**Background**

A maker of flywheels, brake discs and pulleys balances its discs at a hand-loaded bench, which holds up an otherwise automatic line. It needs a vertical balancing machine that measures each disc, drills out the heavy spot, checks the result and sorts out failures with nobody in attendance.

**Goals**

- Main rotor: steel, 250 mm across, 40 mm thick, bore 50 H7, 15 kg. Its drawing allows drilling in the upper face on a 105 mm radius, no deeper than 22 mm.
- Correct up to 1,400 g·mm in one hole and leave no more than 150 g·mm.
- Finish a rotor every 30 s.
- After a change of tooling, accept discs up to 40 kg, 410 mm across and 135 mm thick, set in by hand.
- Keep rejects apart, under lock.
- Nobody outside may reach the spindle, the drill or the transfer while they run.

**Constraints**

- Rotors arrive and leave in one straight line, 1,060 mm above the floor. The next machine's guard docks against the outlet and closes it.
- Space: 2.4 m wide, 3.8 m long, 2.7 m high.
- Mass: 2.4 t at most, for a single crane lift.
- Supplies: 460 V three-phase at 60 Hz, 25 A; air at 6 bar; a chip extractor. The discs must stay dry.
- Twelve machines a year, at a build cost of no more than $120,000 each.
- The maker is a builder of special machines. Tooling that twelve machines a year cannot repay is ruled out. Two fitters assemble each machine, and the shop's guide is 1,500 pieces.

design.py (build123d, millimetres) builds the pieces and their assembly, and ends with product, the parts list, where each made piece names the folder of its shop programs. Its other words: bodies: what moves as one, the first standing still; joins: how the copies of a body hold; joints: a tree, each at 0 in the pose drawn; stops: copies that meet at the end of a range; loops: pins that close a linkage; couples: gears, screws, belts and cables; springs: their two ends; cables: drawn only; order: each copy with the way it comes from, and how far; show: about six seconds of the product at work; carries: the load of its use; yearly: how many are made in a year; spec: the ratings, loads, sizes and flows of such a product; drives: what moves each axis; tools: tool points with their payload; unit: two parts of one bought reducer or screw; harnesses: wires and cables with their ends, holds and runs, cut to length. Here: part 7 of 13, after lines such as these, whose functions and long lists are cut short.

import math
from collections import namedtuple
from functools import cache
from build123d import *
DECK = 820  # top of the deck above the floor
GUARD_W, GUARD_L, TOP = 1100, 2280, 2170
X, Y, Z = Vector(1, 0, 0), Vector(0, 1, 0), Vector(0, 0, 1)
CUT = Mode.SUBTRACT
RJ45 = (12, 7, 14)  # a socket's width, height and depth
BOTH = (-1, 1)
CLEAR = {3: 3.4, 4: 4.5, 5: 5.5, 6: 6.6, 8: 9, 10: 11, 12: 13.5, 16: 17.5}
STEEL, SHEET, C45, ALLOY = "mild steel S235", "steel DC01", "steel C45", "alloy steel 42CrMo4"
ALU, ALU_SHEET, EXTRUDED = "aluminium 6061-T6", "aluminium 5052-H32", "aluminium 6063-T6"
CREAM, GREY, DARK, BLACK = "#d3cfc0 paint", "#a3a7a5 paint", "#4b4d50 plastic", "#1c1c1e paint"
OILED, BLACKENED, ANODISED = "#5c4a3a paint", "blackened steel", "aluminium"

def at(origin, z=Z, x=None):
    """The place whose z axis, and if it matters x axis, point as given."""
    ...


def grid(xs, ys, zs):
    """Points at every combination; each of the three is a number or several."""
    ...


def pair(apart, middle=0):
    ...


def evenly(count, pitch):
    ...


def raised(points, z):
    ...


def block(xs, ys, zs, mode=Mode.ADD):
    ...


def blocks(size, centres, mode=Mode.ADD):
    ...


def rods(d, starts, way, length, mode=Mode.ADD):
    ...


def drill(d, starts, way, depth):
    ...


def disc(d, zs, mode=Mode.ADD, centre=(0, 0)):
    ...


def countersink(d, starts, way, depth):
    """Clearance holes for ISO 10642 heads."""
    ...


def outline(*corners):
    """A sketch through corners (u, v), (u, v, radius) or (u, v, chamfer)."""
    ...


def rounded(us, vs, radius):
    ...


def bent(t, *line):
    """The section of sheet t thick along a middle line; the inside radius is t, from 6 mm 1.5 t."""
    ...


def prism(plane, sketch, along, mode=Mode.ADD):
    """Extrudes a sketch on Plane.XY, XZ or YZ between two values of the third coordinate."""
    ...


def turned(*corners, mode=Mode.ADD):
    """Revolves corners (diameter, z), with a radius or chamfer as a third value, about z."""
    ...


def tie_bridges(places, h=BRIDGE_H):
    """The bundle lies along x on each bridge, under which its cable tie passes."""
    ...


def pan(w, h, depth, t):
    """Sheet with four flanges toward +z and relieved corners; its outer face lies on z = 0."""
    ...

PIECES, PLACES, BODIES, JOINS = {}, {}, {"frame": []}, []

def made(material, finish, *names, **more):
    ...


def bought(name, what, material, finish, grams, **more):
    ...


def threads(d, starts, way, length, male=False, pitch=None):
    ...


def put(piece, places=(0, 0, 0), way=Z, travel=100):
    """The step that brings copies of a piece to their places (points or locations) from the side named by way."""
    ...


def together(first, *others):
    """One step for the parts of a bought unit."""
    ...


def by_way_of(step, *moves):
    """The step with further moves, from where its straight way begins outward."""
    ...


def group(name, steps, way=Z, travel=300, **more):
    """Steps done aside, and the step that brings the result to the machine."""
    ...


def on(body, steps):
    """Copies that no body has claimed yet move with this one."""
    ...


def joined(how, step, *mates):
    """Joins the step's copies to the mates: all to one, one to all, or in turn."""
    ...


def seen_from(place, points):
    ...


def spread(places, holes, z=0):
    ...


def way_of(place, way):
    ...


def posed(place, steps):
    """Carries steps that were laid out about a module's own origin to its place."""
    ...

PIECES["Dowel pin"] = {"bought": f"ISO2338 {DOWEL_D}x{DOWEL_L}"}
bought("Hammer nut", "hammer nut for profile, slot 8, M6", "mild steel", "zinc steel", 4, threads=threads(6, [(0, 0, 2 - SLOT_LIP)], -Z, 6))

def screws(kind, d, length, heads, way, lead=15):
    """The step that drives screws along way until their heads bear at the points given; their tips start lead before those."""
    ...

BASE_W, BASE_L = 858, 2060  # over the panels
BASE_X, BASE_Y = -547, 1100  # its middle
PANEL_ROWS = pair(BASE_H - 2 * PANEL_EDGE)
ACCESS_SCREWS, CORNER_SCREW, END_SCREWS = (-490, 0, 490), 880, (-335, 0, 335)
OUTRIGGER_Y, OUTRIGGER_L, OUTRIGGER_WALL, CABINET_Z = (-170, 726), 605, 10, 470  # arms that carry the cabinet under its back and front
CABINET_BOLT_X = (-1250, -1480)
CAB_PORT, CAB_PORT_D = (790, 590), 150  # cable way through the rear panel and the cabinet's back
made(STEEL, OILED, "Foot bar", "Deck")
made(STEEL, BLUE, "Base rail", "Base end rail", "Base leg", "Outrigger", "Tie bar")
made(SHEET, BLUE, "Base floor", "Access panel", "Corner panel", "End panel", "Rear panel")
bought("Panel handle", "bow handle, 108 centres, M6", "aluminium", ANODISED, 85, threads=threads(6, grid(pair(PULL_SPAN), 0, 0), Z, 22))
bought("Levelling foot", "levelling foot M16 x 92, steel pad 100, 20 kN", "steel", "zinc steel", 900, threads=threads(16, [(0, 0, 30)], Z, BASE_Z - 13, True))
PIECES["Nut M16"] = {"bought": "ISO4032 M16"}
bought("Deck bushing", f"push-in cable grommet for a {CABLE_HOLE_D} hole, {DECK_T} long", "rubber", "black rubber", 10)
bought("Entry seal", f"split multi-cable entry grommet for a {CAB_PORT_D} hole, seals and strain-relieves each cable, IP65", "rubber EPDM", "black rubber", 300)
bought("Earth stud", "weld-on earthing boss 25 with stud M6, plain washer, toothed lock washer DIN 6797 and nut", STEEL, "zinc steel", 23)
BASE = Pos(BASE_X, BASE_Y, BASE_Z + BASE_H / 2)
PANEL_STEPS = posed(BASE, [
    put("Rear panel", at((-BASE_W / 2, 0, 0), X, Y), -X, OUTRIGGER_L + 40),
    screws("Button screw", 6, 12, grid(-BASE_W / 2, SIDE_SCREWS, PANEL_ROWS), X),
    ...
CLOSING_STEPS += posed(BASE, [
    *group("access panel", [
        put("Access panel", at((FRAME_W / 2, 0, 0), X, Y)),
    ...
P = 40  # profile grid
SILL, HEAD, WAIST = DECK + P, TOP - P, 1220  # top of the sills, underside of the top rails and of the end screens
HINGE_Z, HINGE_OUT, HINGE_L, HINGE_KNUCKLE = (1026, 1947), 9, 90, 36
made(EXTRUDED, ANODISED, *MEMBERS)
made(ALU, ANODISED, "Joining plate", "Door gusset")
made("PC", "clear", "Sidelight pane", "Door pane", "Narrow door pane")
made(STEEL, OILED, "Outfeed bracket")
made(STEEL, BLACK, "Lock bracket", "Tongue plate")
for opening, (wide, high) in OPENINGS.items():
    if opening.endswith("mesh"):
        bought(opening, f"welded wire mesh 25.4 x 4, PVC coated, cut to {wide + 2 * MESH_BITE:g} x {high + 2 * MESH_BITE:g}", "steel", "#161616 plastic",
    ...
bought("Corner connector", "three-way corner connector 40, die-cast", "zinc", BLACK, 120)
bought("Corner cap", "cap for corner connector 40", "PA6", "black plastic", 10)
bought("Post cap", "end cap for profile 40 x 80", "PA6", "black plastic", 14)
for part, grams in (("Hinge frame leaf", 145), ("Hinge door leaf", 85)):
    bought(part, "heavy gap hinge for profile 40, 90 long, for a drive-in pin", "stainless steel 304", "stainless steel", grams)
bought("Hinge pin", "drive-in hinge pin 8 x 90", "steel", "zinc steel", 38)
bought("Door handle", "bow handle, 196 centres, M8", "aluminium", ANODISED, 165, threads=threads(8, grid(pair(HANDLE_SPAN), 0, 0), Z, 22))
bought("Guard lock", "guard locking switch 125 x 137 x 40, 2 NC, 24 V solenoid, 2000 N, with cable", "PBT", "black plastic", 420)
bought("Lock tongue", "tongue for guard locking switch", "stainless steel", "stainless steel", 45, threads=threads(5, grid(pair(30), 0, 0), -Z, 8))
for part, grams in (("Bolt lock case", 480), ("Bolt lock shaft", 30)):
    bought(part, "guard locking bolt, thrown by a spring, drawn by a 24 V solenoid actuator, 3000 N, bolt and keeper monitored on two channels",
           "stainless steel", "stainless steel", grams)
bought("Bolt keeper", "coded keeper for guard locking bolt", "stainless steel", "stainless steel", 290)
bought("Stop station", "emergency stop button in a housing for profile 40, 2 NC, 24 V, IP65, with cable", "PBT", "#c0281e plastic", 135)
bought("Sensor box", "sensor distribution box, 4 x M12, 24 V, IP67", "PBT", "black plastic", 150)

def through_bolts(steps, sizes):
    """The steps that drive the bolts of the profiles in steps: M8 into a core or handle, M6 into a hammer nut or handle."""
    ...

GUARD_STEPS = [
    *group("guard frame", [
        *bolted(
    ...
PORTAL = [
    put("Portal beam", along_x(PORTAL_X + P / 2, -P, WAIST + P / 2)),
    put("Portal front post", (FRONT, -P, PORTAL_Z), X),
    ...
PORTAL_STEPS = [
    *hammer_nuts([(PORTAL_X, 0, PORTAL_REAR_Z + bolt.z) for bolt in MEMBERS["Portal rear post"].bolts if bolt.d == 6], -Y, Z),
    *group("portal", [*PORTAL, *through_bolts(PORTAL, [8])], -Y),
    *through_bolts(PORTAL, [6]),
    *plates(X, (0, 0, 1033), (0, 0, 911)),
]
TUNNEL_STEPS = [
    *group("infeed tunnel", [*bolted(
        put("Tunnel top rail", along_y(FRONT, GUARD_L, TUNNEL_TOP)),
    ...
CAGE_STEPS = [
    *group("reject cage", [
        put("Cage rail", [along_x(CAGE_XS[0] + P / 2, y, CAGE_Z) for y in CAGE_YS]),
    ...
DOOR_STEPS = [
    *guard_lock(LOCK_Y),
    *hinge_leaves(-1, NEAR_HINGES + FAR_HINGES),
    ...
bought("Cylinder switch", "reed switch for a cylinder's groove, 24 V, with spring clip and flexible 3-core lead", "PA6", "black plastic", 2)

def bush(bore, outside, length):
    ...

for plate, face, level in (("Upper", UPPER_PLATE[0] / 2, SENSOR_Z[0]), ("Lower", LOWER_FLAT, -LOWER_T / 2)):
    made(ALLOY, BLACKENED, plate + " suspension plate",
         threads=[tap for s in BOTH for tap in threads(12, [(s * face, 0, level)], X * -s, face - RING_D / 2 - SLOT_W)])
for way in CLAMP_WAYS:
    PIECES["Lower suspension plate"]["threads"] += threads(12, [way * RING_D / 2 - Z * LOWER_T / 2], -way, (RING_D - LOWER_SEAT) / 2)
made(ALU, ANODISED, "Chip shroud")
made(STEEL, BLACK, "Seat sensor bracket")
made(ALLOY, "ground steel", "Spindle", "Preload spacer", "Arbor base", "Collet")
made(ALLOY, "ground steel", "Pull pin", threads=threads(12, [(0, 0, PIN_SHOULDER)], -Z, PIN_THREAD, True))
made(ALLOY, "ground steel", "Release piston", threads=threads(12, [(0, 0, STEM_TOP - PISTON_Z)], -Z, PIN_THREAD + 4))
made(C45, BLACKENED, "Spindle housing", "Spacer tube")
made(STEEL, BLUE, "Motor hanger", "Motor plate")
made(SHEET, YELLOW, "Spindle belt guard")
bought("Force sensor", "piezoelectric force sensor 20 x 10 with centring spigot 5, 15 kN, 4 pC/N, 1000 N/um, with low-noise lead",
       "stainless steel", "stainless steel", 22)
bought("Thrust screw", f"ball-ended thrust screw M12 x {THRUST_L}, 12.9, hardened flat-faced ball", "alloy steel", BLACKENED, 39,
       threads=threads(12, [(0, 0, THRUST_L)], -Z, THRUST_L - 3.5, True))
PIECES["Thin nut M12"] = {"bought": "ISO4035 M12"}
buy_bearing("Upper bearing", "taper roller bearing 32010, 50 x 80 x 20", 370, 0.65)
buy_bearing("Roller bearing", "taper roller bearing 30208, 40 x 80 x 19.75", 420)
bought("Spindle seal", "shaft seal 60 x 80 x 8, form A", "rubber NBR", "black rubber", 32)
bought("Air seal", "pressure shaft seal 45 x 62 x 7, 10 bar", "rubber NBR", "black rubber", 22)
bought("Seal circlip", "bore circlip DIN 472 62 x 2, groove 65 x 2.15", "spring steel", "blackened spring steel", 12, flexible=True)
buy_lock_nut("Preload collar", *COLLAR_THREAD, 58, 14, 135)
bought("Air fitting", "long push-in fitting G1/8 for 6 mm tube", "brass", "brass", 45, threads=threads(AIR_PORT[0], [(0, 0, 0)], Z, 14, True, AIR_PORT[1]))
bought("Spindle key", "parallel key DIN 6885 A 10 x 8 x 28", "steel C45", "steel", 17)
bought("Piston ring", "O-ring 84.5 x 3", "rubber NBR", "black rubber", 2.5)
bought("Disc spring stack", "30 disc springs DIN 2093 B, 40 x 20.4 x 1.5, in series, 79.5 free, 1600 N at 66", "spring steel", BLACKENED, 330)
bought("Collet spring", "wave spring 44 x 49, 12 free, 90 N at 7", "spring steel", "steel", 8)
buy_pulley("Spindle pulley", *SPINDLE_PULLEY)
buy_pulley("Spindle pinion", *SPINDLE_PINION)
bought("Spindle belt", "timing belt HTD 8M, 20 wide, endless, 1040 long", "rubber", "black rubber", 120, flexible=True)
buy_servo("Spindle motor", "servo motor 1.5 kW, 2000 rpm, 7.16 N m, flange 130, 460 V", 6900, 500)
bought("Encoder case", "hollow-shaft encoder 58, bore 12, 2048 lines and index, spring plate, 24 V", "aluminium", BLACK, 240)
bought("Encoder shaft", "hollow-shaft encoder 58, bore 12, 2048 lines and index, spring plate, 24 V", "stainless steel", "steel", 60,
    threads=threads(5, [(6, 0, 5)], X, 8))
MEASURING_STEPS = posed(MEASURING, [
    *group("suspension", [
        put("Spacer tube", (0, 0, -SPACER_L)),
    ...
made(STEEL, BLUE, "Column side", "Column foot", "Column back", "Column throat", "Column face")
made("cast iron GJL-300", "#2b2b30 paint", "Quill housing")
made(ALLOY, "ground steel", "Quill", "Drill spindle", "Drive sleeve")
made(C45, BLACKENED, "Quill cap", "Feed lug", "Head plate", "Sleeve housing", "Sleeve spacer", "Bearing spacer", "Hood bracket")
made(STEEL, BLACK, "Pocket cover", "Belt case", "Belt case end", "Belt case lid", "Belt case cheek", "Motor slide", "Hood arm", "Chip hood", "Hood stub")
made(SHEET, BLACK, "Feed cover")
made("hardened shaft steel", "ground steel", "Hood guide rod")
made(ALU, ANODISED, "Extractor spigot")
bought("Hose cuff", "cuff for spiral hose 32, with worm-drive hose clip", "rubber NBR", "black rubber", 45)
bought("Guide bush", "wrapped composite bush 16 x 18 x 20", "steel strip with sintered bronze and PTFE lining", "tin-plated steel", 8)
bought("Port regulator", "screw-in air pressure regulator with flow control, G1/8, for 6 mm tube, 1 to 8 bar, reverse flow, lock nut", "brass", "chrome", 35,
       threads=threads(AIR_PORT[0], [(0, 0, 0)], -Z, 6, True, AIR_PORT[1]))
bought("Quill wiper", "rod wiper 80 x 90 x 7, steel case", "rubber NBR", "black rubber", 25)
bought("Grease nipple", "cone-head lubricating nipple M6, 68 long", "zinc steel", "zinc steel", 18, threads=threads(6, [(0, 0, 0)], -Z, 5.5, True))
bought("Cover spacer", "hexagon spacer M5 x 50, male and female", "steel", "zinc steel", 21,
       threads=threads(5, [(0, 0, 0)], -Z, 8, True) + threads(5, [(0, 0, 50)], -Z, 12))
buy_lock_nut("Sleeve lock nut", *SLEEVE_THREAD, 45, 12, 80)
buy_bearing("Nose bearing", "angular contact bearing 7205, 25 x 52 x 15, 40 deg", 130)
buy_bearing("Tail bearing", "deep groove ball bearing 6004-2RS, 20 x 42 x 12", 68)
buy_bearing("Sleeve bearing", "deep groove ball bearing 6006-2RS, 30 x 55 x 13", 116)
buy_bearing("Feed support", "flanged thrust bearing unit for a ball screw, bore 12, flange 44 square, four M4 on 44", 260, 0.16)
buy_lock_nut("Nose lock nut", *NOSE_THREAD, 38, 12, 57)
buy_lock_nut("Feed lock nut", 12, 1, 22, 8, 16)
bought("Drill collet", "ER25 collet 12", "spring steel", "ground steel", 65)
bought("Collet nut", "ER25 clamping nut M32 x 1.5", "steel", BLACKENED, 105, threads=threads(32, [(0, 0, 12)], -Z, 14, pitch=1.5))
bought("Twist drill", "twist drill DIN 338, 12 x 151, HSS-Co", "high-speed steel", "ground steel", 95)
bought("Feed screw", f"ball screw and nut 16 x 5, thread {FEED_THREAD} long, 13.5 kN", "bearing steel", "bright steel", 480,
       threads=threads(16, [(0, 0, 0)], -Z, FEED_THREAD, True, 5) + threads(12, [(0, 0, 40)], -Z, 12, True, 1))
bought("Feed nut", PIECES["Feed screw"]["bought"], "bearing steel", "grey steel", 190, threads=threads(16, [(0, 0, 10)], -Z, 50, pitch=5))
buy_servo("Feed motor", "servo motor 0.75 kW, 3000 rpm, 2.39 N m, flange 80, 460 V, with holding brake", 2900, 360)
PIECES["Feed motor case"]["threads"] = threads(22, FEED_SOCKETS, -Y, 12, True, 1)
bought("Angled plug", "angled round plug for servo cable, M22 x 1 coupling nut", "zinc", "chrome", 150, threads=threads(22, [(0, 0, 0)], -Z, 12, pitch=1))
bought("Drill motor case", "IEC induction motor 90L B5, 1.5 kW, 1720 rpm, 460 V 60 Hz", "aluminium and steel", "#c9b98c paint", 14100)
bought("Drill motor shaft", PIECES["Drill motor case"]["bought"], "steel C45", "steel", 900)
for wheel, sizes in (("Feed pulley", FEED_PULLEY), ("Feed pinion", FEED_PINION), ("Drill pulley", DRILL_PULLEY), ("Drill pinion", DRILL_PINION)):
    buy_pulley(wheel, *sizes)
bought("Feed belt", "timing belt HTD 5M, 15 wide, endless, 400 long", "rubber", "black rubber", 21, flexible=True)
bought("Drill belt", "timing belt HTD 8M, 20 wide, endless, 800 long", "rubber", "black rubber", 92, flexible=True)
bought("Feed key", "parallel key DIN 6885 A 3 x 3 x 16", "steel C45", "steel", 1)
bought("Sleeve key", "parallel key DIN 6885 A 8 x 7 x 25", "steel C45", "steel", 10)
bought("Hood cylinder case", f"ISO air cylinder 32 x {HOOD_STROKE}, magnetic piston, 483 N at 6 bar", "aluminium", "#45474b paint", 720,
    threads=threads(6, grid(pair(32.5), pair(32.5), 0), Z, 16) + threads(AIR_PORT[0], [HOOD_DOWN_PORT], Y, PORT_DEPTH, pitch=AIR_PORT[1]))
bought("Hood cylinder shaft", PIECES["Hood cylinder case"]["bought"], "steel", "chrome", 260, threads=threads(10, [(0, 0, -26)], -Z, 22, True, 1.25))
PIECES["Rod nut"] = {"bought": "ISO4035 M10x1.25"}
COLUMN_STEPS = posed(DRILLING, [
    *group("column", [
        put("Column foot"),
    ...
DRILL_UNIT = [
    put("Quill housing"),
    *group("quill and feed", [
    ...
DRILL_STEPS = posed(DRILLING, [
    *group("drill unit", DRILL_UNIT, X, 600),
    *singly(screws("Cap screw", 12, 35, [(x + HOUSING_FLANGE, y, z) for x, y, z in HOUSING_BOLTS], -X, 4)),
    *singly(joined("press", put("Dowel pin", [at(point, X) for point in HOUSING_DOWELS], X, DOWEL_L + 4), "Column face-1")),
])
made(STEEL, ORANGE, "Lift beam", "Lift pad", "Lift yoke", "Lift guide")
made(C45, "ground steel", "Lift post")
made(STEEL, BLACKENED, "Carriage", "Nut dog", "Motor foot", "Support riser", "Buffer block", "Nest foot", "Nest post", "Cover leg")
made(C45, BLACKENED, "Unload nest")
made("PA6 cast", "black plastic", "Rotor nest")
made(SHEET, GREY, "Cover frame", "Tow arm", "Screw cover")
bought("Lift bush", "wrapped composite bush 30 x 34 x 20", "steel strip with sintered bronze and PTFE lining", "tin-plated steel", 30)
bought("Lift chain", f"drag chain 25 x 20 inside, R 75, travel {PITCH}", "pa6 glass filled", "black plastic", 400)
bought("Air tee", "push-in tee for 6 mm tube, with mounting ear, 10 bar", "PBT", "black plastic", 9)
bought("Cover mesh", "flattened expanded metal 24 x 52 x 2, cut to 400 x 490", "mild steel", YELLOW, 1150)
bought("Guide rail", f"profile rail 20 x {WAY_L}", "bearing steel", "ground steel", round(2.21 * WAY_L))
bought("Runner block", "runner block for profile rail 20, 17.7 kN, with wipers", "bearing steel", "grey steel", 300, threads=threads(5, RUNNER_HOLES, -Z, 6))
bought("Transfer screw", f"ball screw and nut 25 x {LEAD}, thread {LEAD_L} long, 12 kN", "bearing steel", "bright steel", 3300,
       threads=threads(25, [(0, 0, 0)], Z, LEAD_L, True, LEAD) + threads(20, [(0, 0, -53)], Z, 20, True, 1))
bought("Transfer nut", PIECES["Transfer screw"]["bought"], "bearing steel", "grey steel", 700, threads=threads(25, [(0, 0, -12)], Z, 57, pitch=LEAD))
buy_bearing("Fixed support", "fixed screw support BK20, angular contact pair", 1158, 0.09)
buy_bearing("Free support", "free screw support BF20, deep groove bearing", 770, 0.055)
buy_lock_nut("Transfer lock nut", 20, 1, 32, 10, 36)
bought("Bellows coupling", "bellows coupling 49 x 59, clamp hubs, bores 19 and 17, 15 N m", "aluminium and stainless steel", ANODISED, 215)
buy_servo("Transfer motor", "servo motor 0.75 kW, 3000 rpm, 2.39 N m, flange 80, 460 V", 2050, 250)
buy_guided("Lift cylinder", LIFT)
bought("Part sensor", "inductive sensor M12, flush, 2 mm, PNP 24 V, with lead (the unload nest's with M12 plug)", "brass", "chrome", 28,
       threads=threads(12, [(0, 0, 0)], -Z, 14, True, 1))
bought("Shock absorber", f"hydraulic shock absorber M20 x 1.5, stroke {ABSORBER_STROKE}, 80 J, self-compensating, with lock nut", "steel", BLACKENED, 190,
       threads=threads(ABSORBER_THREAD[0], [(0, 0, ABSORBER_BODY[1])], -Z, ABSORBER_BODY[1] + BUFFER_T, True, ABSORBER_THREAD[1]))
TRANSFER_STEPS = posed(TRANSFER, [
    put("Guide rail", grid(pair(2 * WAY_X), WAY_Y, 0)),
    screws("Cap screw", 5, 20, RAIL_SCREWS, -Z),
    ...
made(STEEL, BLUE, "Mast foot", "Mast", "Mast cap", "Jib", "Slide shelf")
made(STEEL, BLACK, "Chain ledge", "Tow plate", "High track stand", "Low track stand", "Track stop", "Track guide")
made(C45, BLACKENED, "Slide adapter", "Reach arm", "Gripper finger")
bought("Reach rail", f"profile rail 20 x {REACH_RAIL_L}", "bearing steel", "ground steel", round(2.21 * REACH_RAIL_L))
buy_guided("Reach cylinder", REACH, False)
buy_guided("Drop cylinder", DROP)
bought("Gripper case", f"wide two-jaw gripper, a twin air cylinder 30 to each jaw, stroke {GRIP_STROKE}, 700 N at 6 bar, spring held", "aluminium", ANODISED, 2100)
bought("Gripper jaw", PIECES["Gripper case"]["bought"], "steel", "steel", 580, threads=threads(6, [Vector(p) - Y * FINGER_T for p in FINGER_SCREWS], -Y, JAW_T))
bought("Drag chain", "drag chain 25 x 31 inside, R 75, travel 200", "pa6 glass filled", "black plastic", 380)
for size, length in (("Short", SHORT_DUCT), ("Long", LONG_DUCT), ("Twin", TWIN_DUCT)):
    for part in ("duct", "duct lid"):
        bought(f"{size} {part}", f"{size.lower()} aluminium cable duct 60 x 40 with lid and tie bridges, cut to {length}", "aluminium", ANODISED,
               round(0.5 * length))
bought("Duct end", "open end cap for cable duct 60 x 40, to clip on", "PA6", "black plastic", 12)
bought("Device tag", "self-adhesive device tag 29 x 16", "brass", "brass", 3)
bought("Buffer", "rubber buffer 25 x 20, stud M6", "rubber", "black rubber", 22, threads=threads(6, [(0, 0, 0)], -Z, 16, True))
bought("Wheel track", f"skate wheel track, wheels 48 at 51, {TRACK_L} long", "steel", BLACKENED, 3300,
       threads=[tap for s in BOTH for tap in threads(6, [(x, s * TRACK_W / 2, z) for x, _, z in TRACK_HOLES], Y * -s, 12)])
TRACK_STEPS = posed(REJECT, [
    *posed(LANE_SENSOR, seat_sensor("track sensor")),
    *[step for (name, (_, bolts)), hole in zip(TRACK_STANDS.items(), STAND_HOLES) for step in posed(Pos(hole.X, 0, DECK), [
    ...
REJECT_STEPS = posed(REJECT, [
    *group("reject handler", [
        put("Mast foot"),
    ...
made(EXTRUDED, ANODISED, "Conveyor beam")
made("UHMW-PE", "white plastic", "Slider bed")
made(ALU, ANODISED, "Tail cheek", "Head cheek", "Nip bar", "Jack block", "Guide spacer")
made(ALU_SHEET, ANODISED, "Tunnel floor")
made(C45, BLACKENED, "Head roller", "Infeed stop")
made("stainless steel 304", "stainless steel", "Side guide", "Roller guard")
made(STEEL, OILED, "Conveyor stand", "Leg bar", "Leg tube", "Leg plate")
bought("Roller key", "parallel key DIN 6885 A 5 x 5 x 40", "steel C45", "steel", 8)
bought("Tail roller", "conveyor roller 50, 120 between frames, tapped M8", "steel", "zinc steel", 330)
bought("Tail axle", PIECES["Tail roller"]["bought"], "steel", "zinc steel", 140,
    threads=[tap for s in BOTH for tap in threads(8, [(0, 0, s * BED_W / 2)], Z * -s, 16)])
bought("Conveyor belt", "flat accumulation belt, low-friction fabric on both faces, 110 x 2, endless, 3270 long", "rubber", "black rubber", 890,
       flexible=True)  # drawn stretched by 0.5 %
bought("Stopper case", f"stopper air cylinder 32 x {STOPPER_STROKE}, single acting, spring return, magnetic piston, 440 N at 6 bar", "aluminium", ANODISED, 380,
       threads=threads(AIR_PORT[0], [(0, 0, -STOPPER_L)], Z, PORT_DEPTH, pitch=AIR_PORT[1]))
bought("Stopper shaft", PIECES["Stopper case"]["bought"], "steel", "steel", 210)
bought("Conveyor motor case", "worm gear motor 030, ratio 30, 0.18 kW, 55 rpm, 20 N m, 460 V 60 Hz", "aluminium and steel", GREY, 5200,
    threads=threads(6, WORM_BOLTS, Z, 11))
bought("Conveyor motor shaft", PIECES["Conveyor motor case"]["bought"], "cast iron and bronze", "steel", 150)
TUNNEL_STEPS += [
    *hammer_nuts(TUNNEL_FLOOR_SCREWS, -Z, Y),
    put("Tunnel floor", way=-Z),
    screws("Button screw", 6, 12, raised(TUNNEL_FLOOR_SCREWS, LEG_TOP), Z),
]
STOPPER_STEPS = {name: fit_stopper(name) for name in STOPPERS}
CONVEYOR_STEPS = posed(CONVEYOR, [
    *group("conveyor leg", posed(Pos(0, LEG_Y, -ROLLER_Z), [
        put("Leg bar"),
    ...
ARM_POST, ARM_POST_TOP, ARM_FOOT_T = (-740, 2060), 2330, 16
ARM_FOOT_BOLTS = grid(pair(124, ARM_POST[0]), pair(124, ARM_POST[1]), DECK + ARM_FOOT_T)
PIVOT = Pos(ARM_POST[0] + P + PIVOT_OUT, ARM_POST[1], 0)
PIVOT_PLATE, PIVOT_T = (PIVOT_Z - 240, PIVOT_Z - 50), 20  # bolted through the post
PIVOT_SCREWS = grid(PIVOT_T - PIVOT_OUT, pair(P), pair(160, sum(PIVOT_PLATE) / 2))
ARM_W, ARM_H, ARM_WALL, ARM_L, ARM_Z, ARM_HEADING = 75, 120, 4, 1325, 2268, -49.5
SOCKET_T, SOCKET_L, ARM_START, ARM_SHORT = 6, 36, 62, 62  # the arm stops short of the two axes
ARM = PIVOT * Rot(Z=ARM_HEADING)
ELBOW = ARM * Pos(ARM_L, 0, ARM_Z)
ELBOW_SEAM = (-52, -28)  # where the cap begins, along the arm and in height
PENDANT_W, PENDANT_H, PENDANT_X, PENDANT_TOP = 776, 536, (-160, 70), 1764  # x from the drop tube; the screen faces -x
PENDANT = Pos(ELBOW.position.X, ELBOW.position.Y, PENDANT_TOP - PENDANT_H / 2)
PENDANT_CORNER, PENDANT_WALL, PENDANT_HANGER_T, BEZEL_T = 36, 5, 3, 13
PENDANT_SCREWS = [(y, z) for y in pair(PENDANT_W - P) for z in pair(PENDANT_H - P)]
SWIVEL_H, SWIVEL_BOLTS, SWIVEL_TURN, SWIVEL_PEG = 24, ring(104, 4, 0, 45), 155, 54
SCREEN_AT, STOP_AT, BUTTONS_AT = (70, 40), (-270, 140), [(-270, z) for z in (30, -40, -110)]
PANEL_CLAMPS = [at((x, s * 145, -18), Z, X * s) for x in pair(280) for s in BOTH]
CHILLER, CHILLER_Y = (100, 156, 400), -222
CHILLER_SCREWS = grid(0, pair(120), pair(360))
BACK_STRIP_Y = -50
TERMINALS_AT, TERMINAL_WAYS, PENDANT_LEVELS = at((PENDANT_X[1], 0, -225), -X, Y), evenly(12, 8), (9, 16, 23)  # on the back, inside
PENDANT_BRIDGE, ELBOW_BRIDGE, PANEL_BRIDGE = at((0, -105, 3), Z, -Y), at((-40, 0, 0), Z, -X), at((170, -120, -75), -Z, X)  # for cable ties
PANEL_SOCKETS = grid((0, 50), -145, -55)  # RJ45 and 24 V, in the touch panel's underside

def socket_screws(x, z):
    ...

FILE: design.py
def make_pendant_bezel():
    with BuildPart() as bezel:
        prism(Plane.YZ, rounded(PENDANT_W + 6, PENDANT_H + 16, 20), (-BEZEL_T, 0))
        fillet(bezel.faces().sort_by(Axis.X)[0].edges(), 5)
        prism(Plane.YZ, rounded(PENDANT_W - 60, PENDANT_H - 60, 8), (-BEZEL_T, 0), CUT)
        countersink(6, [(-BEZEL_T, y, z) for y, z in PENDANT_SCREWS], X, BEZEL_T)
    return bezel.part


def make_back_strip():
    with BuildPart() as strip:
        block((0, 4), 44, PENDANT_H)
    return strip.part


def make_rating_plate():
    with BuildPart() as plate:
        prism(Plane.XY, rounded(84, 20, 2), (0, 0.8))
    return plate.part


def make_pendant_cooler():
    """Its back lies on x = 0; a fan box stands between two perforated hoods, and each end has a condensate spout."""
    depth, w, h = CHILLER
    fan = (depth + 40, 0, -8)
    with BuildPart() as cooler:
        prism(Plane.XY, rounded((0, depth), w, 3), h)
        block((depth, fan[0]), 124, pair(124, fan[2]))
        for d in (104, 80, 56):  # the fan's finger guard
            drill(d, [fan], -X, 6)
            rods(d - 16, [fan], -X, 6)
        for size in ((104, 4), (4, 104)):
            blocks((6, *size), [Vector(fan) - X * 3])
        for root, lip in ((162, 66), (-172, -82)):
            low, high = Vector(depth + 8, 0, root), Vector(depth + 42, 0, lip + (root - lip) / 8)
            prism(Plane.XZ, outline((depth, root), (low.X, low.Z), (high.X, high.Z), (depth, lip)), 124)
            with Locations(at((low + high) / 2, Y.cross(high - low), Y)):
                with GridLocations(14, 14, 8, 6):
                    Box(10, 10, 6, mode=CUT)
        rods(7, grid((24, depth - 8), -w / 2, pair(h - 20)) + grid(depth - 8, -w / 2, pair((h - 20) / 3)), -Y, 2)  # the cover's screws
        for d, length in ((14, 10), (7, 32)):
            rods(d, grid(depth, 30 - w / 2, pair(h - 24)), X, length)
        drill(6, CHILLER_SCREWS, X, 12)
    return cooler.part


def make_touch_panel():
    with BuildPart() as panel:
        prism(Plane.XY, rounded(415, 310, 6), (0, 6))
        block(395, 290, (-75, 0))
        block(332, 207, (5, 6), CUT)
        blocks((RJ45[0], 2 * RJ45[2], RJ45[1]), PANEL_SOCKETS[:1], CUT)
        blocks((16, 16, 7), PANEL_SOCKETS[1:], CUT)
        tie_bridges([PANEL_BRIDGE])
        blocks((12, 8, 6), [place.position for place in PANEL_CLAMPS], CUT)
    return panel.part


def make_panel_clamp():
    """Hooks into the touch panel's side, which lies toward -y."""
    with BuildPart() as clamp:
        block(12, (-4, 0), 6)
        block(16, (0, 11), 10)
        disc(4, (-5, 15), centre=(0, 6))  # its pressure screw
    return clamp.part


def button_body():
    """The collar seats on the panel at z = 0."""
    turned((0, -47), (20, -47), (20, -13), (22, -13), (22, 0), (29.5, 0), (29.5, 11), (0, 11))  # contact blocks


def make_stop_button():
    with BuildPart() as button:
        button_body()
        turned((0, 11), (20, 11), (20, 20), (40, 20), (40, 39, 9), (0, 39))
    return button.part


def make_push_button():
    with BuildPart() as button:
        button_body()
        disc(23, (11, 13))
    return button.part


def make_button_nut():
    return bush(22, 29, 6)


def make_pendant_terminals():
    """The wires enter from -y, where a tongue takes the cables' tie."""
    with BuildPart() as terminals:
        block(104, 28, (0, 28))
        block(40, (PENDANT_BRIDGE.position.Y - 15, 0), (0, PENDANT_BRIDGE.position.Z))
        tie_bridges([PENDANT_BRIDGE])
        drill(4, grid(TERMINAL_WAYS, -14, PENDANT_LEVELS), Y, 10)
    return terminals.part


made(EXTRUDED, ANODISED, "Arm post")
made(EXTRUDED, CREAM, "Pendant arm", "Drop tube")
made(STEEL, BLACKENED, "Arm foot")
made(SHEET, GREY, "Pendant hanger")
made(ALU_SHEET, ANODISED, "Pendant front", "Pendant back")
bought("Wall joint base", "wall joint for support arm 75 x 120, friction brake, end stops", "aluminium", CREAM, 2500,
       threads=threads(8, [Vector(hole) - X * PIVOT_T for hole in PIVOT_SCREWS], X, PIVOT_T))
bought("Wall joint head", PIECES["Wall joint base"]["bought"], "aluminium", CREAM, 2100)
bought("Arm elbow", "elbow for support arm 75 x 120", "aluminium", CREAM, 900, threads=threads(5, [(ARM_H / 2 + 3, 0, ELBOW_SEAM[1] + 12)], -X, 9))
bought("Elbow cap", "cap for support arm elbow", "PA6", "#77736c plastic", 110)
bought("Swivel flange", "swivel coupling for support arm 75 x 120, friction brake, end stops", "aluminium", CREAM, 500, threads=threads(6, SWIVEL_BOLTS, Z, 14))
bought("Swivel socket", PIECES["Swivel flange"]["bought"], "aluminium", CREAM, 480, threads=threads(5, [(SWIVEL_PEG, 0, SWIVEL_H)], -Z, 6))

for part, size in (("side", PENDANT_H), ("floor", PENDANT_W), ("roof", PENDANT_W)):
    bought("Pendant " + part, f"operating housing {PENDANT_W} x {PENDANT_H} x 230, ribbed {part}", "aluminium", "#d9dadb paint", round(2.7 * size))
bought("Pendant corner", "corner piece for operating housing, 230 deep", "aluminium", DARK, 420,
       threads=[tap for s in BOTH for tap in threads(6, [(s * (PENDANT_X[1] - PENDANT_X[0]) / 2, -P / 2, -P / 2)], X * -s, 16)])
bought("Pendant bezel", f"front frame for operating housing {PENDANT_W} x {PENDANT_H}", "PA6", DARK, 900)
bought("Back strip", "self-adhesive bumper strip 44 x 4", "rubber", "black rubber", 110)
bought("Rating plate", "self-adhesive rating plate 84 x 20", "aluminium", BLACK, 4)
bought("Pendant cooler", "thermoelectric enclosure cooler 100 W, 24 V, with fan", "stainless steel", "stainless steel", 6500,
    threads=threads(6, CHILLER_SCREWS, X, 12))
bought("Touch panel", "touch panel 15 inch, cut-out 396 x 291, 24 V, with gasket", "pc-abs v0", "dark grey plastic", 5000)
bought("Panel clamp", "mounting clamp for touch panel, with its screw M4", "zinc", "zinc steel", 14)
for name, what, colour in (("Stop button", "emergency stop mushroom 40 for a 22 mm hole, 2 NC, twist to release", "red"),
    ("Push button", "flush push button for a 22 mm hole, 1 NO, 24 V", "green")):
    bought(name, what, "PA6", colour + " plastic", 55, threads=threads(22, [(0, 0, 0)], -Z, 13, True, 1.5))
bought("Pendant terminals", "self-adhesive terminal block, 12 poles of three push-in ways 2.5 mm2, with strain relief", "PA6", "grey plastic", 100)
bought("Button nut", "fixing ring M22 x 1.5", "PA6", "grey plastic", 4, threads=threads(22, [(0, 0, 0)], Z, 6, pitch=1.5))

FRONT_FACE, BACK_FACE = PENDANT_X[0] - 3, PENDANT_X[1] + 3
PENDANT_CASE = posed(PENDANT, [
    put("Pendant back"),
    put("Pendant cooler", (BACK_FACE, CHILLER_Y, 0), X),
    screws("Button screw", 6, 12, [(PENDANT_X[1], CHILLER_Y + y, z) for _, y, z in CHILLER_SCREWS], X),
    joined("glue", put("Pendant terminals", TERMINALS_AT, -X), "Pendant back-1"),
    joined("glue", put("Back strip", (BACK_FACE, BACK_STRIP_Y, 0), X), "Pendant back-1"),
    put("Pendant corner", [at((sum(PENDANT_X) / 2, u * PENDANT_W / 2, v * PENDANT_H / 2), Z * v, X * u * v) for u in BOTH for v in BOTH], -X),
    screws("Button screw", 6, 12, [(BACK_FACE, y, z) for y, z in PENDANT_SCREWS], -X),
    put("Pendant side", [at((0, s * PENDANT_W / 2, 0), Y * s, X) for s in BOTH], -X, 250),
    put("Pendant floor", at((0, 0, -PENDANT_H / 2), -Z, X), -X, 250),
    put("Pendant roof", (0, 0, PENDANT_H / 2), -X, 250),
    joined("glue", put("Rating plate", at((-30, -PENDANT_W / 2, 54 - PENDANT_H / 2), -Y, X), -Y), "Pendant side-1"),
])
PENDANT_FRONT = posed(PENDANT, [
    put("Pendant hanger", (0, 0, PENDANT_H / 2), -X, 250),
    by_way_of(screws("Cap screw", 6, 20, raised(SWIVEL_BOLTS, PENDANT_H / 2 - PENDANT_WALL - PENDANT_HANGER_T), Z, 60), X * -300),
    *group("pendant front", [
        put("Pendant front"),
        *posed(at((FRONT_FACE, *SCREEN_AT), -X, -Y), [
            put("Touch panel"),
            *[step for place in PANEL_CLAMPS for step in posed(place, [joined("clamp", put("Panel clamp", way=Y, travel=15), "Touch panel-1")])],
        ]),
        put("Stop button", at((FRONT_FACE, *STOP_AT), -X), -X),
        put("Push button", [at((FRONT_FACE, *place), -X) for place in BUTTONS_AT], -X),
        put("Button nut", [at((PENDANT_X[0], *place), X) for place in (STOP_AT, *BUTTONS_AT)], X),
    ], -X, 100),
    put("Pendant bezel", (FRONT_FACE, 0, 0), -X, 30),
    screws("Flat screw", 6, 25, [(FRONT_FACE - BEZEL_T, y, z) for y, z in PENDANT_SCREWS], X),
])
SWIVEL_Z = PENDANT_TOP - ARM_Z
PENDANT_STEPS = [
    *group("arm post", [
        put("Arm foot"),
        put("Arm post", (*ARM_POST, DECK + ARM_FOOT_T)),
        screws("Flat screw", 8, 35, grid(pair(P, ARM_POST[0]), pair(P, ARM_POST[1]), DECK), Z),
        *posed(PIVOT, [
            together(put("Wall joint base", way=X), on("pendant arm", put("Wall joint head", Rot(Z=ARM_HEADING)))),
        ]),
        *through_bolts({"put": ["Arm post-1"]}, [8]),
    ], Z, 1400),
    screws("Cap screw", 12, 35, ARM_FOOT_BOLTS, -Z),
    *on("pendant arm", [
        *group("pendant and arm", [
            *posed(ELBOW, [
                put("Arm elbow"),
                put("Pendant arm", at((-ARM_SHORT, 0, 0), -X, Z), -X),
                *socket_screws(-ARM_SHORT - SOCKET_L / 2, 0),
                put("Drop tube", (0, 0, SWIVEL_Z + SWIVEL_H), -Z),
                *socket_screws(0, ELBOW_SEAM[1] - SOCKET_L / 2),
                *group("swivel", posed(Pos(0, 0, SWIVEL_Z), [
                    together(put("Swivel socket"), on("pendant", put("Swivel flange", Rot(Z=-ARM_HEADING)))),
                    screws("Set screw", 5, 8, [(SWIVEL_PEG, 0, SWIVEL_H - 1)], -Z, 45),
                ]), -Z, 60),
                *socket_screws(0, SWIVEL_Z + SWIVEL_H + SOCKET_L / 2),
            ]),
            *on("pendant", [*group("pendant case", PENDANT_CASE, -Z, 50), *PENDANT_FRONT]),
            *posed(ELBOW, [put("Elbow cap", way=X), screws("Button screw", 5, 12, [(ARM_H / 2 + SOCKET_T, 0, ELBOW_SEAM[1] + 12)], -X)]),
        ], way_of(ARM, X), 100),
        *posed(ARM, socket_screws(ARM_START + SOCKET_L / 2, ARM_Z)),
    ]),
]

# ---------------------------------------------------------------- electrical cabinet and air supply

CAB_X, CAB_Y, CAB_Z, CAB_T = (-1580, -1130), (650, 2200), (CABINET_Z, 1990), 2  # the doors face -x
CAB_MIDDLE = Vector(*(sum(v) / 2 for v in (CAB_X, CAB_Y, CAB_Z)))
CAB_BOLTS = grid(CABINET_BOLT_X, [BASE_Y + y for y in OUTRIGGER_Y], CABINET_Z + CAB_T)
CAB_DOORS = {"Wide cabinet door": (680, 1395), "Narrow cabinet door": (1430, 2055)}
CAB_DOORWAY = Vector(CAB_X[0] + 80, sum(CAB_DOORS["Wide cabinet door"]) / 2, 1700)
CAB_DOOR_H, CAB_DOOR_D, CAB_DOOR_LAP, CAB_DOOR_FACE = 1480, 20, 25, CAB_X[0] - 22
RIM_IN, RIM_H, GASKET_W, GASKET_H = 18, 16, 20, 6  # a rim round each opening sinks a third into the door's gasket
CAB_HINGE_Z, CAB_HINGE_OUT = pair(1200, CAB_MIDDLE.Z), 9
LATCH_IN, LATCH_Z, CAM_Z = 55, 1200, CAB_DOOR_FACE - CAB_X[0] - CAB_T
LOCK_BARREL_D, LOCK_BARREL_Z = 16, (24, 49)  # in each handle's hub; it bolts the handle to its boss, and frees the key only when locked
DOOR_SWITCHES = [Pos(CAB_X[0] + 22, y1 - 130, CABINET_Z + CAB_T) for _, y1 in CAB_DOORS.values()]  # an open door trips the main breaker
DOOR_SWITCH_SCREWS, DOOR_SWITCH_GLAND = grid(0, pair(24), 0), Vector(27, 0, 28)
DOOR_SWITCH_HOLES = [point for place in DOOR_SWITCHES for point in seen_from(place, DOOR_SWITCH_SCREWS)]
PRINT_POCKET_AT = at((CAB_DOOR_FACE, 1130, 780), -X, -Y)
CAB_LEG_H, CAB_LEG_TAPER = 305, (100, 230)
SWITCH_AT = at((CAB_X[0], 2130, 1640), -X, -Y)
SWITCH_SCREWS = grid(0, pair(120), 0)
COOLER, COOLER_AT = (400, 725, 260), at((CAB_MIDDLE.X, CAB_Y[1], 1200), Y, -X)
COOLER_SCREWS, COOLER_PLUGS = grid(pair(370), pair(685), 0), grid(COOLER[0] / 2, 312, (43, 205))
GRILLE_FLOOR, COOLER_DISPLAY, COOLER_SEAM = COOLER[2] - 45, (118, 58), 3
GRILLES = {"Upper": ((0, 345), (165, 345), (130, 106), (0, 80)), "Lower": ((0, -70), (135, -55), (135, -210), (0, -238))}  # one half of each
AMPLIFIER_BOX, AMPLIFIER_AT = (360, 556, 98), at((-1325, CAB_Y[0], 1680), -Y, X)
AMPLIFIER_SCREWS, AMPLIFIER_ENTRY, GLAND_HOLE_D = grid(0, pair(480), 0), (0, -180), 32
AMPLIFIER_LID = (AMPLIFIER_BOX[0] + 2 * CAB_T + 6, AMPLIFIER_BOX[1] + 2 * CAB_T, 22)
LID_SEAL_W, LID_SEAL_H = 12, 3  # the box's rim sinks a third into it
LID_SCREW_Z, CLINCH_SHANK = AMPLIFIER_BOX[2] - 10, 6.4
BOARD, BOARD_AT = (100, 60, 1.6), Pos(0, -90, 10)  # the charge amplifier
BOARD_HOLES = grid(pair(BOARD[0] - 10), pair(BOARD[1] - 10), 0)
BOARD_INPUTS, BOARD_OUTPUT = grid(6 - BOARD[0] / 2, pair(20), 0), (BOARD[0] / 2 - 6, 0, 0)  # its screw terminals
SERVICE_AT = at((-1330, CAB_Y[1], 530), Y, -X)
SERVICE_SCREWS, SERVICE_W, G_HALF = grid(0, pair(80), 0), 154, (20.96, 1.814)
SERVICE_OUTLET = (-SERVICE_W / 2 - 20, 0, 50)
ROOF_UNITS = {  # size, and place on the roof
    "Control transformer": ((260, 340, 240), (-1365, 1030)),
    "Braking resistor": ((75, 300, 100), (-1182, 1000)),
    "Junction box": ((250, 270, 200), (-1270, 1735)),
    "Line reactor": ((110, 110, 200), (-1445, 2115)),
}
ROOF_SCREWS = [(x, v, CAB_Z[1]) for (_, length, _), (x, y) in ROOF_UNITS.values() for v in pair(length - 30, y)]
GLAND_WAYS = (16, -5.5), (9, 9)  # diameter and place of the two ways in a gland's insert; the unused one is plugged
GLAND_SEAT = 12  # depth of the thread in each roof unit's floor
ROOF_GLANDS = [(*place, CAB_Z[1] - CAB_T) for _, place in ROOF_UNITS.values()]
CONDUIT_D, CONDUIT_ELBOW, CONDUIT_ENTRY = 22, (-95, -200, 95), (-1170, 810, CAB_Z[1])  # on the transformer; in the roof
MOUNTING_PLATE, STANDOFF_L = (1300, 1380, 3), 24
MOUNTING = at((CAB_X[1] - CAB_T - STANDOFF_L - MOUNTING_PLATE[2], 1530, CAB_MIDDLE.Z), -X, -Y)
PLATE_SLANT, PLATE_SWING = 20, Pos(-1800, 2080)  # the loaded plate goes slantwise through the wide door, and is swung home
STANDOFFS = grid(pair(800, 10), pair(1320), 0)
DRIVE_ROW, SCREEN_TONGUE = 480, (10, 54, 29)  # under each drive a tongue takes the motor cable's screen and tie: width, length, height over the plate
AMPLIFIERS, AMPLIFIER_HOLES, SERVO_DRIVE = grid((-75, 25, 125), DRIVE_ROW, 0), grid(0, pair(168), 0), (80, 150, 180)
INVERTERS, INVERTER_HOLES, INVERTER = grid((275, 425), DRIVE_ROW, 0), grid(0, pair(131), 0), (105, 113, 158)
MOTOR_OUTLET, FEEDBACK_SOCKET_Z, BUS_SOCKETS, BUS_SOCKET_IN = -18, 105, pair(40), 22  # in a drive's underside
BREAKER_AT, BREAKER_HOLES, BREAKER = (-600, 410, 0), grid(0, pair(112), 0), (76, 100, 70)
DIN_L, DIN_ROWS = 1000, (68, -155, -355)
DIN_HOLES = grid(pair(DIN_L - 40), 0, 0)
WIRE_DUCT, WIRE_SLOTS, WIRE_ROWS, RISER_X, RISER_Y = (40, 60, 2), 25, (625, 185, -50, -265), 525, 150
WIRE_DUCTS, RISERS = [Pos(0, y) for y in WIRE_ROWS], [Pos(x, RISER_Y) * Rot(Z=90) for x in pair(2 * RISER_X)]
EARTH_BAR_AT, EARTH_BAR_HOLES, EARTH_WAYS = (-300, -420, 0), grid(pair(280), 0, 0), evenly(18, 14)
CABINET_BARS, CABINET_BAR_Y = {"power": -1265, "encoders": -1305, "data": -1345}, 720  # upright tie bars, from floor to roof
CABINET_STUD = Pos(-1300, 1950, CABINET_Z + CAB_T)
DIN_DEVICES = {  # what it is, size, grams, row, places along the rail
    "Circuit breaker": ("miniature circuit breaker, 3 poles, C10, 480 V, twin clamps", (53, 85, 68), 350, 0, (-425, -350, -275)),
    "Contactor": ("contactor 25 A AC-3, coil 24 V, mirror contact", (45, 85, 97), 420, 0, (-75, 0)),
    "Fuse module": ("electronic circuit protector, 24 V, eight channels of 1 to 10 A", (70, 90, 85), 200, 0, (175,)),
    "Power supply": ("DIN rail power supply 24 V, 20 A", (85, 125, 128), 1400, 0, (300,)),
    "Controller": ("PLC with 36 inputs and 24 outputs, field bus, 24 V", (175, 100, 75), 610, 1, (-375,)),
    "Safety relay": ("programmable safety relay, 20 inputs, 2 test pulses, 6 outputs of 2 A with delays, 24 V", (67.5, 99, 114), 330, 1, (-150,)),
    "Measuring computer": ("fanless DIN rail computer, two 24 bit analogue inputs and an encoder input, 24 V", (190, 110, 90), 1300, 1, (150,)),
    "Terminal row": ("row of 78 three-level terminal blocks 2.5 mm2 with plug-in bridges, end brackets and a screen comb", (424, 48, 42), 980, 2, (250,)),
}
TERMINALS, TERMINAL_PITCH, TERMINAL_LEVELS = 78, 5.2, (14, 20, 26)
COMB_TEETH, COMB_Y, COMB_Z = evenly(TERMINALS // 3, 3 * TERMINAL_PITCH), (-104, -76), 10  # a tooth for each cable, under its three blocks
NETWORK_SOCKET_Z = 35  # in the sides of controller and measuring computer
DIN_FINISHES = {"Contactor": DARK, "Power supply": ANODISED, "Controller": DARK, "Safety relay": "#e3c21c plastic",
                "Measuring computer": ANODISED, "Terminal row": "#b9ad8e plastic", "Circuit breaker": "white plastic", "Fuse module": DARK}
VALVE_PLATE_AT, VALVE_PLATE_T = at((-590, GUARD_L, WAIST + P / 2), Y, -X), 6
VALVE_PLATE_HOLES = [(-380, 0, X), (380, 0, X), (450, 440, Y)]
VALVE_STATIONS, VALVE_OUTLETS = [20 * k - 40 for k in range(7)], pair(11, 11)
MANIFOLD_L, MANIFOLD_NODE = 232, -75
MANIFOLD_SOCKETS = grid(pair(24, MANIFOLD_NODE), -65, 44)  # M12: supply and field bus
MANIFOLD_AT, MANIFOLD_HOLES = (180, 240, VALVE_PLATE_T), grid(pair(MANIFOLD_L - 16), 0, 0)
REGULATOR_AT, REGULATOR_L = (-160, 330, VALVE_PLATE_T), 110
AIR_PANEL, AIR_PANEL_AT = (480, 330), BASE * at((END_SCREWS[0] / 2, BASE_L / 2, PANEL_ROWS[1]), Y, -X)  # hangs on two screws of the end panel
LOCKOUT_AT, LOCKOUT_L = (-90, -240, VALVE_PLATE_T), 270
AIR_UNIT_HOLES, AIR_UNIT_Z, AIR_FOOT_T, PUSH_IN_L = grid(0, pair(90), 0), 40, 7, 18
TUBE_BORE, TUBE_STOP = {6: 4, 8: 6, 12: 8}, 16  # a tube goes so far into a push-in end
LOCKOUT_MODULES = evenly(4, LOCKOUT_L / 4)
LOCKOUT_KNOBS = grid(LOCKOUT_MODULES[::3], 0, AIR_UNIT_Z + 28)


def make_cabinet_body():
    """Floor, back and roof in one sheet."""
    back, (floor, roof) = CAB_X[1] - CAB_T / 2, pair(CAB_Z[1] - CAB_Z[0] - CAB_T, CAB_MIDDLE.Z)
    with BuildPart() as body:
        prism(Plane.XZ, bent(CAB_T, (CAB_X[0] + CAB_T, floor), (back, floor), (back, roof), (CAB_X[0] + CAB_T, roof)), (CAB_Y[0] + CAB_T, CAB_Y[1] - CAB_T))
        drill(CLEAR[10], CAB_BOLTS, -Z, CAB_T)
        drill(CLEAR[6], ROOF_SCREWS + DOOR_SWITCH_HOLES, -Z, CAB_T)
        drill(GLAND_HOLE_D + 1, ROOF_GLANDS, Z, CAB_T)
        drill(GLAND_HOLE_D, [CONDUIT_ENTRY], -Z, CAB_T)
        drill(CAB_PORT_D, [(CAB_X[1], *CAB_PORT)], -X, CAB_T)
        drill_for_mounts("Cabinet body-1", CAB_T)
    return body.part


def cabinet_end(y):
    (x0, x1), (z0, z1) = CAB_X, CAB_Z
    prism(Plane.XZ, outline((x0 + CAB_T, z0), (x1, z0, 2 * CAB_T), (x1, z1, 2 * CAB_T), (x0 + CAB_T, z1)), (y, y + CAB_T))


def make_cabinet_near_end():
    with BuildPart() as end:
        cabinet_end(CAB_Y[0])
        drill(CLEAR[6], seen_from(AMPLIFIER_AT, AMPLIFIER_SCREWS), Y, CAB_T)
        drill(GLAND_HOLE_D, seen_from(AMPLIFIER_AT, [AMPLIFIER_ENTRY]), Y, CAB_T)
    return end.part


def make_cabinet_far_end():
    with BuildPart() as end:
        cabinet_end(CAB_Y[1] - CAB_T)
        drill(CLEAR[6], seen_from(COOLER_AT, COOLER_SCREWS) + seen_from(SERVICE_AT, SERVICE_SCREWS), -Y, CAB_T)
        blocks((320, 10, 180), seen_from(COOLER_AT, grid(0, pair(400), 0)), CUT)
    return end.part


def make_cabinet_front():
    xs = (CAB_X[0], CAB_X[0] + CAB_T)
    with BuildPart() as front:
        block(xs, CAB_Y, CAB_Z)
        for y0, y1 in CAB_DOORS.values():
            prism(Plane.YZ, rounded((y0 + CAB_DOOR_LAP, y1 - CAB_DOOR_LAP), pair(CAB_DOOR_H - 2 * CAB_DOOR_LAP, CAB_MIDDLE.Z), 6), xs, CUT)
        drill(CLEAR[6], seen_from(SWITCH_AT, SWITCH_SCREWS), X, CAB_T)
        blocks((10, 22, 90), [SWITCH_AT.position], CUT)
    return front.part


def door_place(name):
    return at((CAB_DOOR_FACE, sum(CAB_DOORS[name]) / 2, CAB_MIDDLE.Z), X, Y)


def cabinet_door(name):
    """Its latch lies toward +x."""
    y0, y1 = CAB_DOORS[name]
    with BuildPart() as door:
        pan(y1 - y0, CAB_DOOR_H, CAB_DOOR_D, CAB_T)
        disc(22.3, (0, CAB_T), CUT, ((y1 - y0) / 2 - LATCH_IN, LATCH_Z - CAB_MIDDLE.Z))
    return door.part


def make_wide_cabinet_door():
    return cabinet_door("Wide cabinet door")


def make_print_pocket():
    with BuildPart() as pocket:
        prism(Plane.XY, rounded(340, 400, 6), (0, 80))
        block(332, (-196, 200), (4, 76), CUT)
    return pocket.part


def make_narrow_cabinet_door():
    return cabinet_door("Narrow cabinet door")


def door_seal(name):
    y0, y1 = CAB_DOORS[name]
    with BuildPart() as seal:
        for inset, mode in zip(pair(GASKET_W, RIM_IN), (Mode.ADD, CUT)):
            block(y1 - y0 - 2 * inset, CAB_DOOR_H - 2 * inset, (CAB_T, CAB_T + GASKET_H), mode)
    return seal.part


def make_wide_cabinet_door_seal():
    return door_seal("Wide cabinet door")


def make_narrow_cabinet_door_seal():
    return door_seal("Narrow cabinet door")


def door_rim(name):
    """One upright and one level side, in the door's coordinates; two make the rim."""
    (y0, y1), t, front = CAB_DOORS[name], CAB_T, CAB_X[0] - CAB_DOOR_FACE
    u, v = (y1 - y0) / 2 - RIM_IN, CAB_DOOR_H / 2 - RIM_IN
    with BuildPart() as rim:
        prism(Plane.XY, bent(t, (t / 2 - u, v), (u, v), (u, -v - t / 2)), (front - RIM_H, front))
    return rim.part


def make_wide_cabinet_door_rim():
    return door_rim("Wide cabinet door")


def make_narrow_cabinet_door_rim():
    return door_rim("Narrow cabinet door")


def make_cabinet_hinge_lug():
    """The pin lies on z; the cabinet is toward +x, the door toward +y."""
    with BuildPart() as lug:
        block((0, CAB_X[0] - CAB_DOOR_FACE), 6, HINGE_L)
        disc(14, HINGE_L)
        block((-8, 15), 20, 30.2, CUT)
        disc(8, HINGE_L, CUT)
    return lug.part


def make_cabinet_hinge_knuckle():
    with BuildPart() as knuckle:
        disc(14, 30)
        block((0, 11), (4.5, CAB_HINGE_OUT), 30)
        disc(8.1, 30, CUT)
    return knuckle.part


def make_latch_boss():
    with BuildPart() as boss:
        turned((12.1, -20), (22, -20), (22, 0), (36, 0), (30, 12), (12.1, 12))
    return boss.part


def make_latch_handle():
    """The grip hangs toward -y; a square drives the cam."""
    with BuildPart() as handle:
        turned((0, CAM_Z), (18, CAM_Z), (18, -20.05), (12, -20.05), (12, 12.05), (28, 12.05), (28, 48, 5), (0, 48))
        prism(Plane.YZ, outline((0, 30), (0, 47), (-150, 47, 5), (-150, 35, 5)), 20)
        block(8, 8, (CAM_Z - 3.8, CAM_Z))
        disc(6, (CAM_Z - 4, CAM_Z + 12), CUT)
        disc(LOCK_BARREL_D, LOCK_BARREL_Z)
        block(2.2, 8, LOCK_BARREL_Z, CUT)  # keyhole
    return handle.part


def make_door_interlock_switch():  # in one piece with its plunger, which the shut door presses in
    """Stands on the cabinet's floor, and reaches through the doorway toward -x."""
    with BuildPart() as switch:
        prism(Plane.XY, rounded(34, 40, 3), (0, 74))
        for d, reach in ((16, 26), (9, DOOR_SWITCHES[0].position.X - CAB_DOOR_FACE - CAB_T)):
            rods(d, [(0, 0, 60)], -X, reach)
        rods(14, [DOOR_SWITCH_GLAND], -X, 12)
        drill(6, DOOR_SWITCH_SCREWS, Z, 12)
    return switch.part


def make_latch_cam():
    """Reaches toward -x behind the cabinet's front; the ramps on its edges draw the door onto its gasket."""
    with BuildPart() as cam:
        prism(Plane.XY, rounded((-42, 10), 20, 5), (CAM_Z - 4, CAM_Z))
        for side in BOTH:
            prism(Plane.YZ, outline((3 * side, CAM_Z), (10 * side, CAM_Z), (10 * side, CAM_Z - 2.5)), (-42, -12), CUT)
        block(8, 8, (CAM_Z - 4, CAM_Z), CUT)
    return cam.part


def make_cabinet_leg():
    """Its web lies on y = 0 and its top on z = 0; the flanges taper to the foot."""
    half, (foot, top) = (CAB_X[1] - CAB_X[0] - 11) / 2, CAB_LEG_TAPER
    with BuildPart() as leg:
        prism(Plane.XY, bent(3, (-half, top), (-half, 1.5), (half, 1.5), (half, top)), (-CAB_LEG_H, 0))
        prism(Plane.YZ, outline((top, 0), (top, -CAB_LEG_H), (foot, -CAB_LEG_H)), 4 * half, CUT)
    return leg.part


def make_amplifier_box():
    """Back and sides in one sheet; the two ends are welded on all round."""
    (w, h, depth), t = AMPLIFIER_BOX, CAB_T
    left, right = pair(w - t)
    with BuildPart() as box:
        prism(Plane.XZ, bent(t, (left, depth), (left, t / 2), (right, t / 2), (right, depth)), h - 2 * t)
        drill(CLEAR[6], AMPLIFIER_SCREWS, Z, t)
        disc(GLAND_HOLE_D, (0, t), CUT, AMPLIFIER_ENTRY)
        drill(4.2, spread([BOARD_AT.position], BOARD_HOLES), Z, t)
    return box.part


def make_amplifier_box_end():
    (w, h, depth), t = AMPLIFIER_BOX, CAB_T
    with BuildPart() as end:
        prism(Plane.XZ, outline((-w / 2, 0, 2 * t), (w / 2, 0, 2 * t), (w / 2, depth), (-w / 2, depth)), (h / 2 - t, h / 2))
        drill(CLINCH_SHANK, [(0, h / 2, LID_SCREW_Z)], -Y, t)
    return end.part


def make_amplifier_lid():
    with BuildPart() as lid:
        pan(*AMPLIFIER_LID, CAB_T)
        drill(CLEAR[5], [(0, -AMPLIFIER_BOX[1], 14)], Y, 2 * AMPLIFIER_BOX[1])
    return lid.part


def make_amplifier_lid_seal():
    (w, h, _), zs = AMPLIFIER_LID, (CAB_T, CAB_T + LID_SEAL_H)
    with BuildPart() as seal:
        block(w - 2 * CAB_T, h - 2 * CAB_T, zs)
        fillet(seal.faces().sort_by(Axis.Z)[0].edges(), CAB_T)
        block(w - 2 * (CAB_T + LID_SEAL_W), h - 2 * (CAB_T + LID_SEAL_W), zs, CUT)
    return seal.part


def make_amplifier_board():
    """Two charge amplifiers with low-pass filters, one for each force sensor."""
    w, h, t = BOARD
    with BuildPart() as board:
        block(w, h, (0, t))
        drill(3.2, BOARD_HOLES, Z, t)
    return board.part


def make_board_standoff():
    return bush(3, 4.2, BOARD_AT.position.Z)


def make_clinch_nut():
    with BuildPart() as nut:
        turned((5, -0.9), (CLINCH_SHANK, -0.9), (CLINCH_SHANK, 0), (8.7, 0), (8.7, 2), (5, 2))
    return nut.part


def cooler_plan():
    w, _, depth = COOLER
    return outline((-w / 2, 0), (w / 2, 0), (w / 2, depth - 25, 8), (0, depth, 60), (-w / 2, depth - 25, 8))


def grille_outline(name):
    half = GRILLES[name]
    return outline(*half[::-1], *[(-u, v) for u, v in half[1:-1]])


def make_cabinet_cooler():
    (_, h, depth), grilles = COOLER, [cooler_grille(name) for name in GRILLES]
    openings = [offset(inset, COOLER_SEAM) for inset in (*map(grille_outline, GRILLES), rounded(*COOLER_DISPLAY, 4))]
    display = depth - 6
    with BuildPart() as cooler:
        prism(Plane.XZ, cooler_plan(), h)
        for opening in openings:
            prism(Plane.XY, opening, (GRILLE_FLOOR, depth), CUT)
        add(grilles)
        prism(Plane.XY, rounded(*COOLER_DISPLAY, 4), (GRILLE_FLOOR, display))
        block((-48, 16), 30, (display - 1, display), CUT)
        rods(11, grid((28, 44), pair(20), display), Z, 1.5)  # keys
        blocks((300, 12, 40), grid(0, [middle + 24 * k for middle in pair(400) for k in range(-3, 4)], 0), CUT)  # the cabinet's air, in and out
        drill(6, COOLER_SCREWS, Z, 12)
        rods(32, COOLER_PLUGS, X, 4)  # plugs in the threads for lifting eyes
    return cooler.part


def cooler_grille(name):
    """Slats between upright ribs, in a rim that follows the cooler's front."""
    (_, top), _, _, (_, bottom) = GRILLES[name]
    rim = grille_outline(name)
    with BuildSketch() as gaps:
        add(rim)
        offset(amount=-6)
        with Locations((0, (top + bottom) / 2)):
            with GridLocations(0, 20, 1, (top - bottom) // 20):
                Rectangle(COOLER[0], 8, mode=CUT)
            with GridLocations(75, 0, 3, 1):
                Rectangle(6, COOLER[1], mode=CUT)
    with BuildPart() as grille:
        prism(Plane.XY, rim, (GRILLE_FLOOR, COOLER[2]))
        prism(Plane.XZ, cooler_plan(), COOLER[1], Mode.INTERSECT)
        prism(Plane.XY, gaps.sketch, (GRILLE_FLOOR + 6, COOLER[2]), CUT)
    return grille.part


def make_main_switch_base():
    with BuildPart() as base:
        prism(Plane.YZ, outline((-80, 0), (80, 0), (60, 46, 25), (-60, 46, 25)), 40)
        block(12.2, 170, (8, 50), CUT)
        rods(10, [(-10, 0, 26)], X, 20)
        drill(6, SWITCH_SCREWS, Z, 12)
    return base.part


def make_main_switch_lever():
    with BuildPart() as lever:
        prism(Plane.YZ, outline((-12, 14, 10), (14, 14, 6), (150, 62, 8), (142, 84, 8), (-12, 38, 10)), 12)
        drill(10.1, [(-10, 0, 26)], X, 20)
    return lever.part
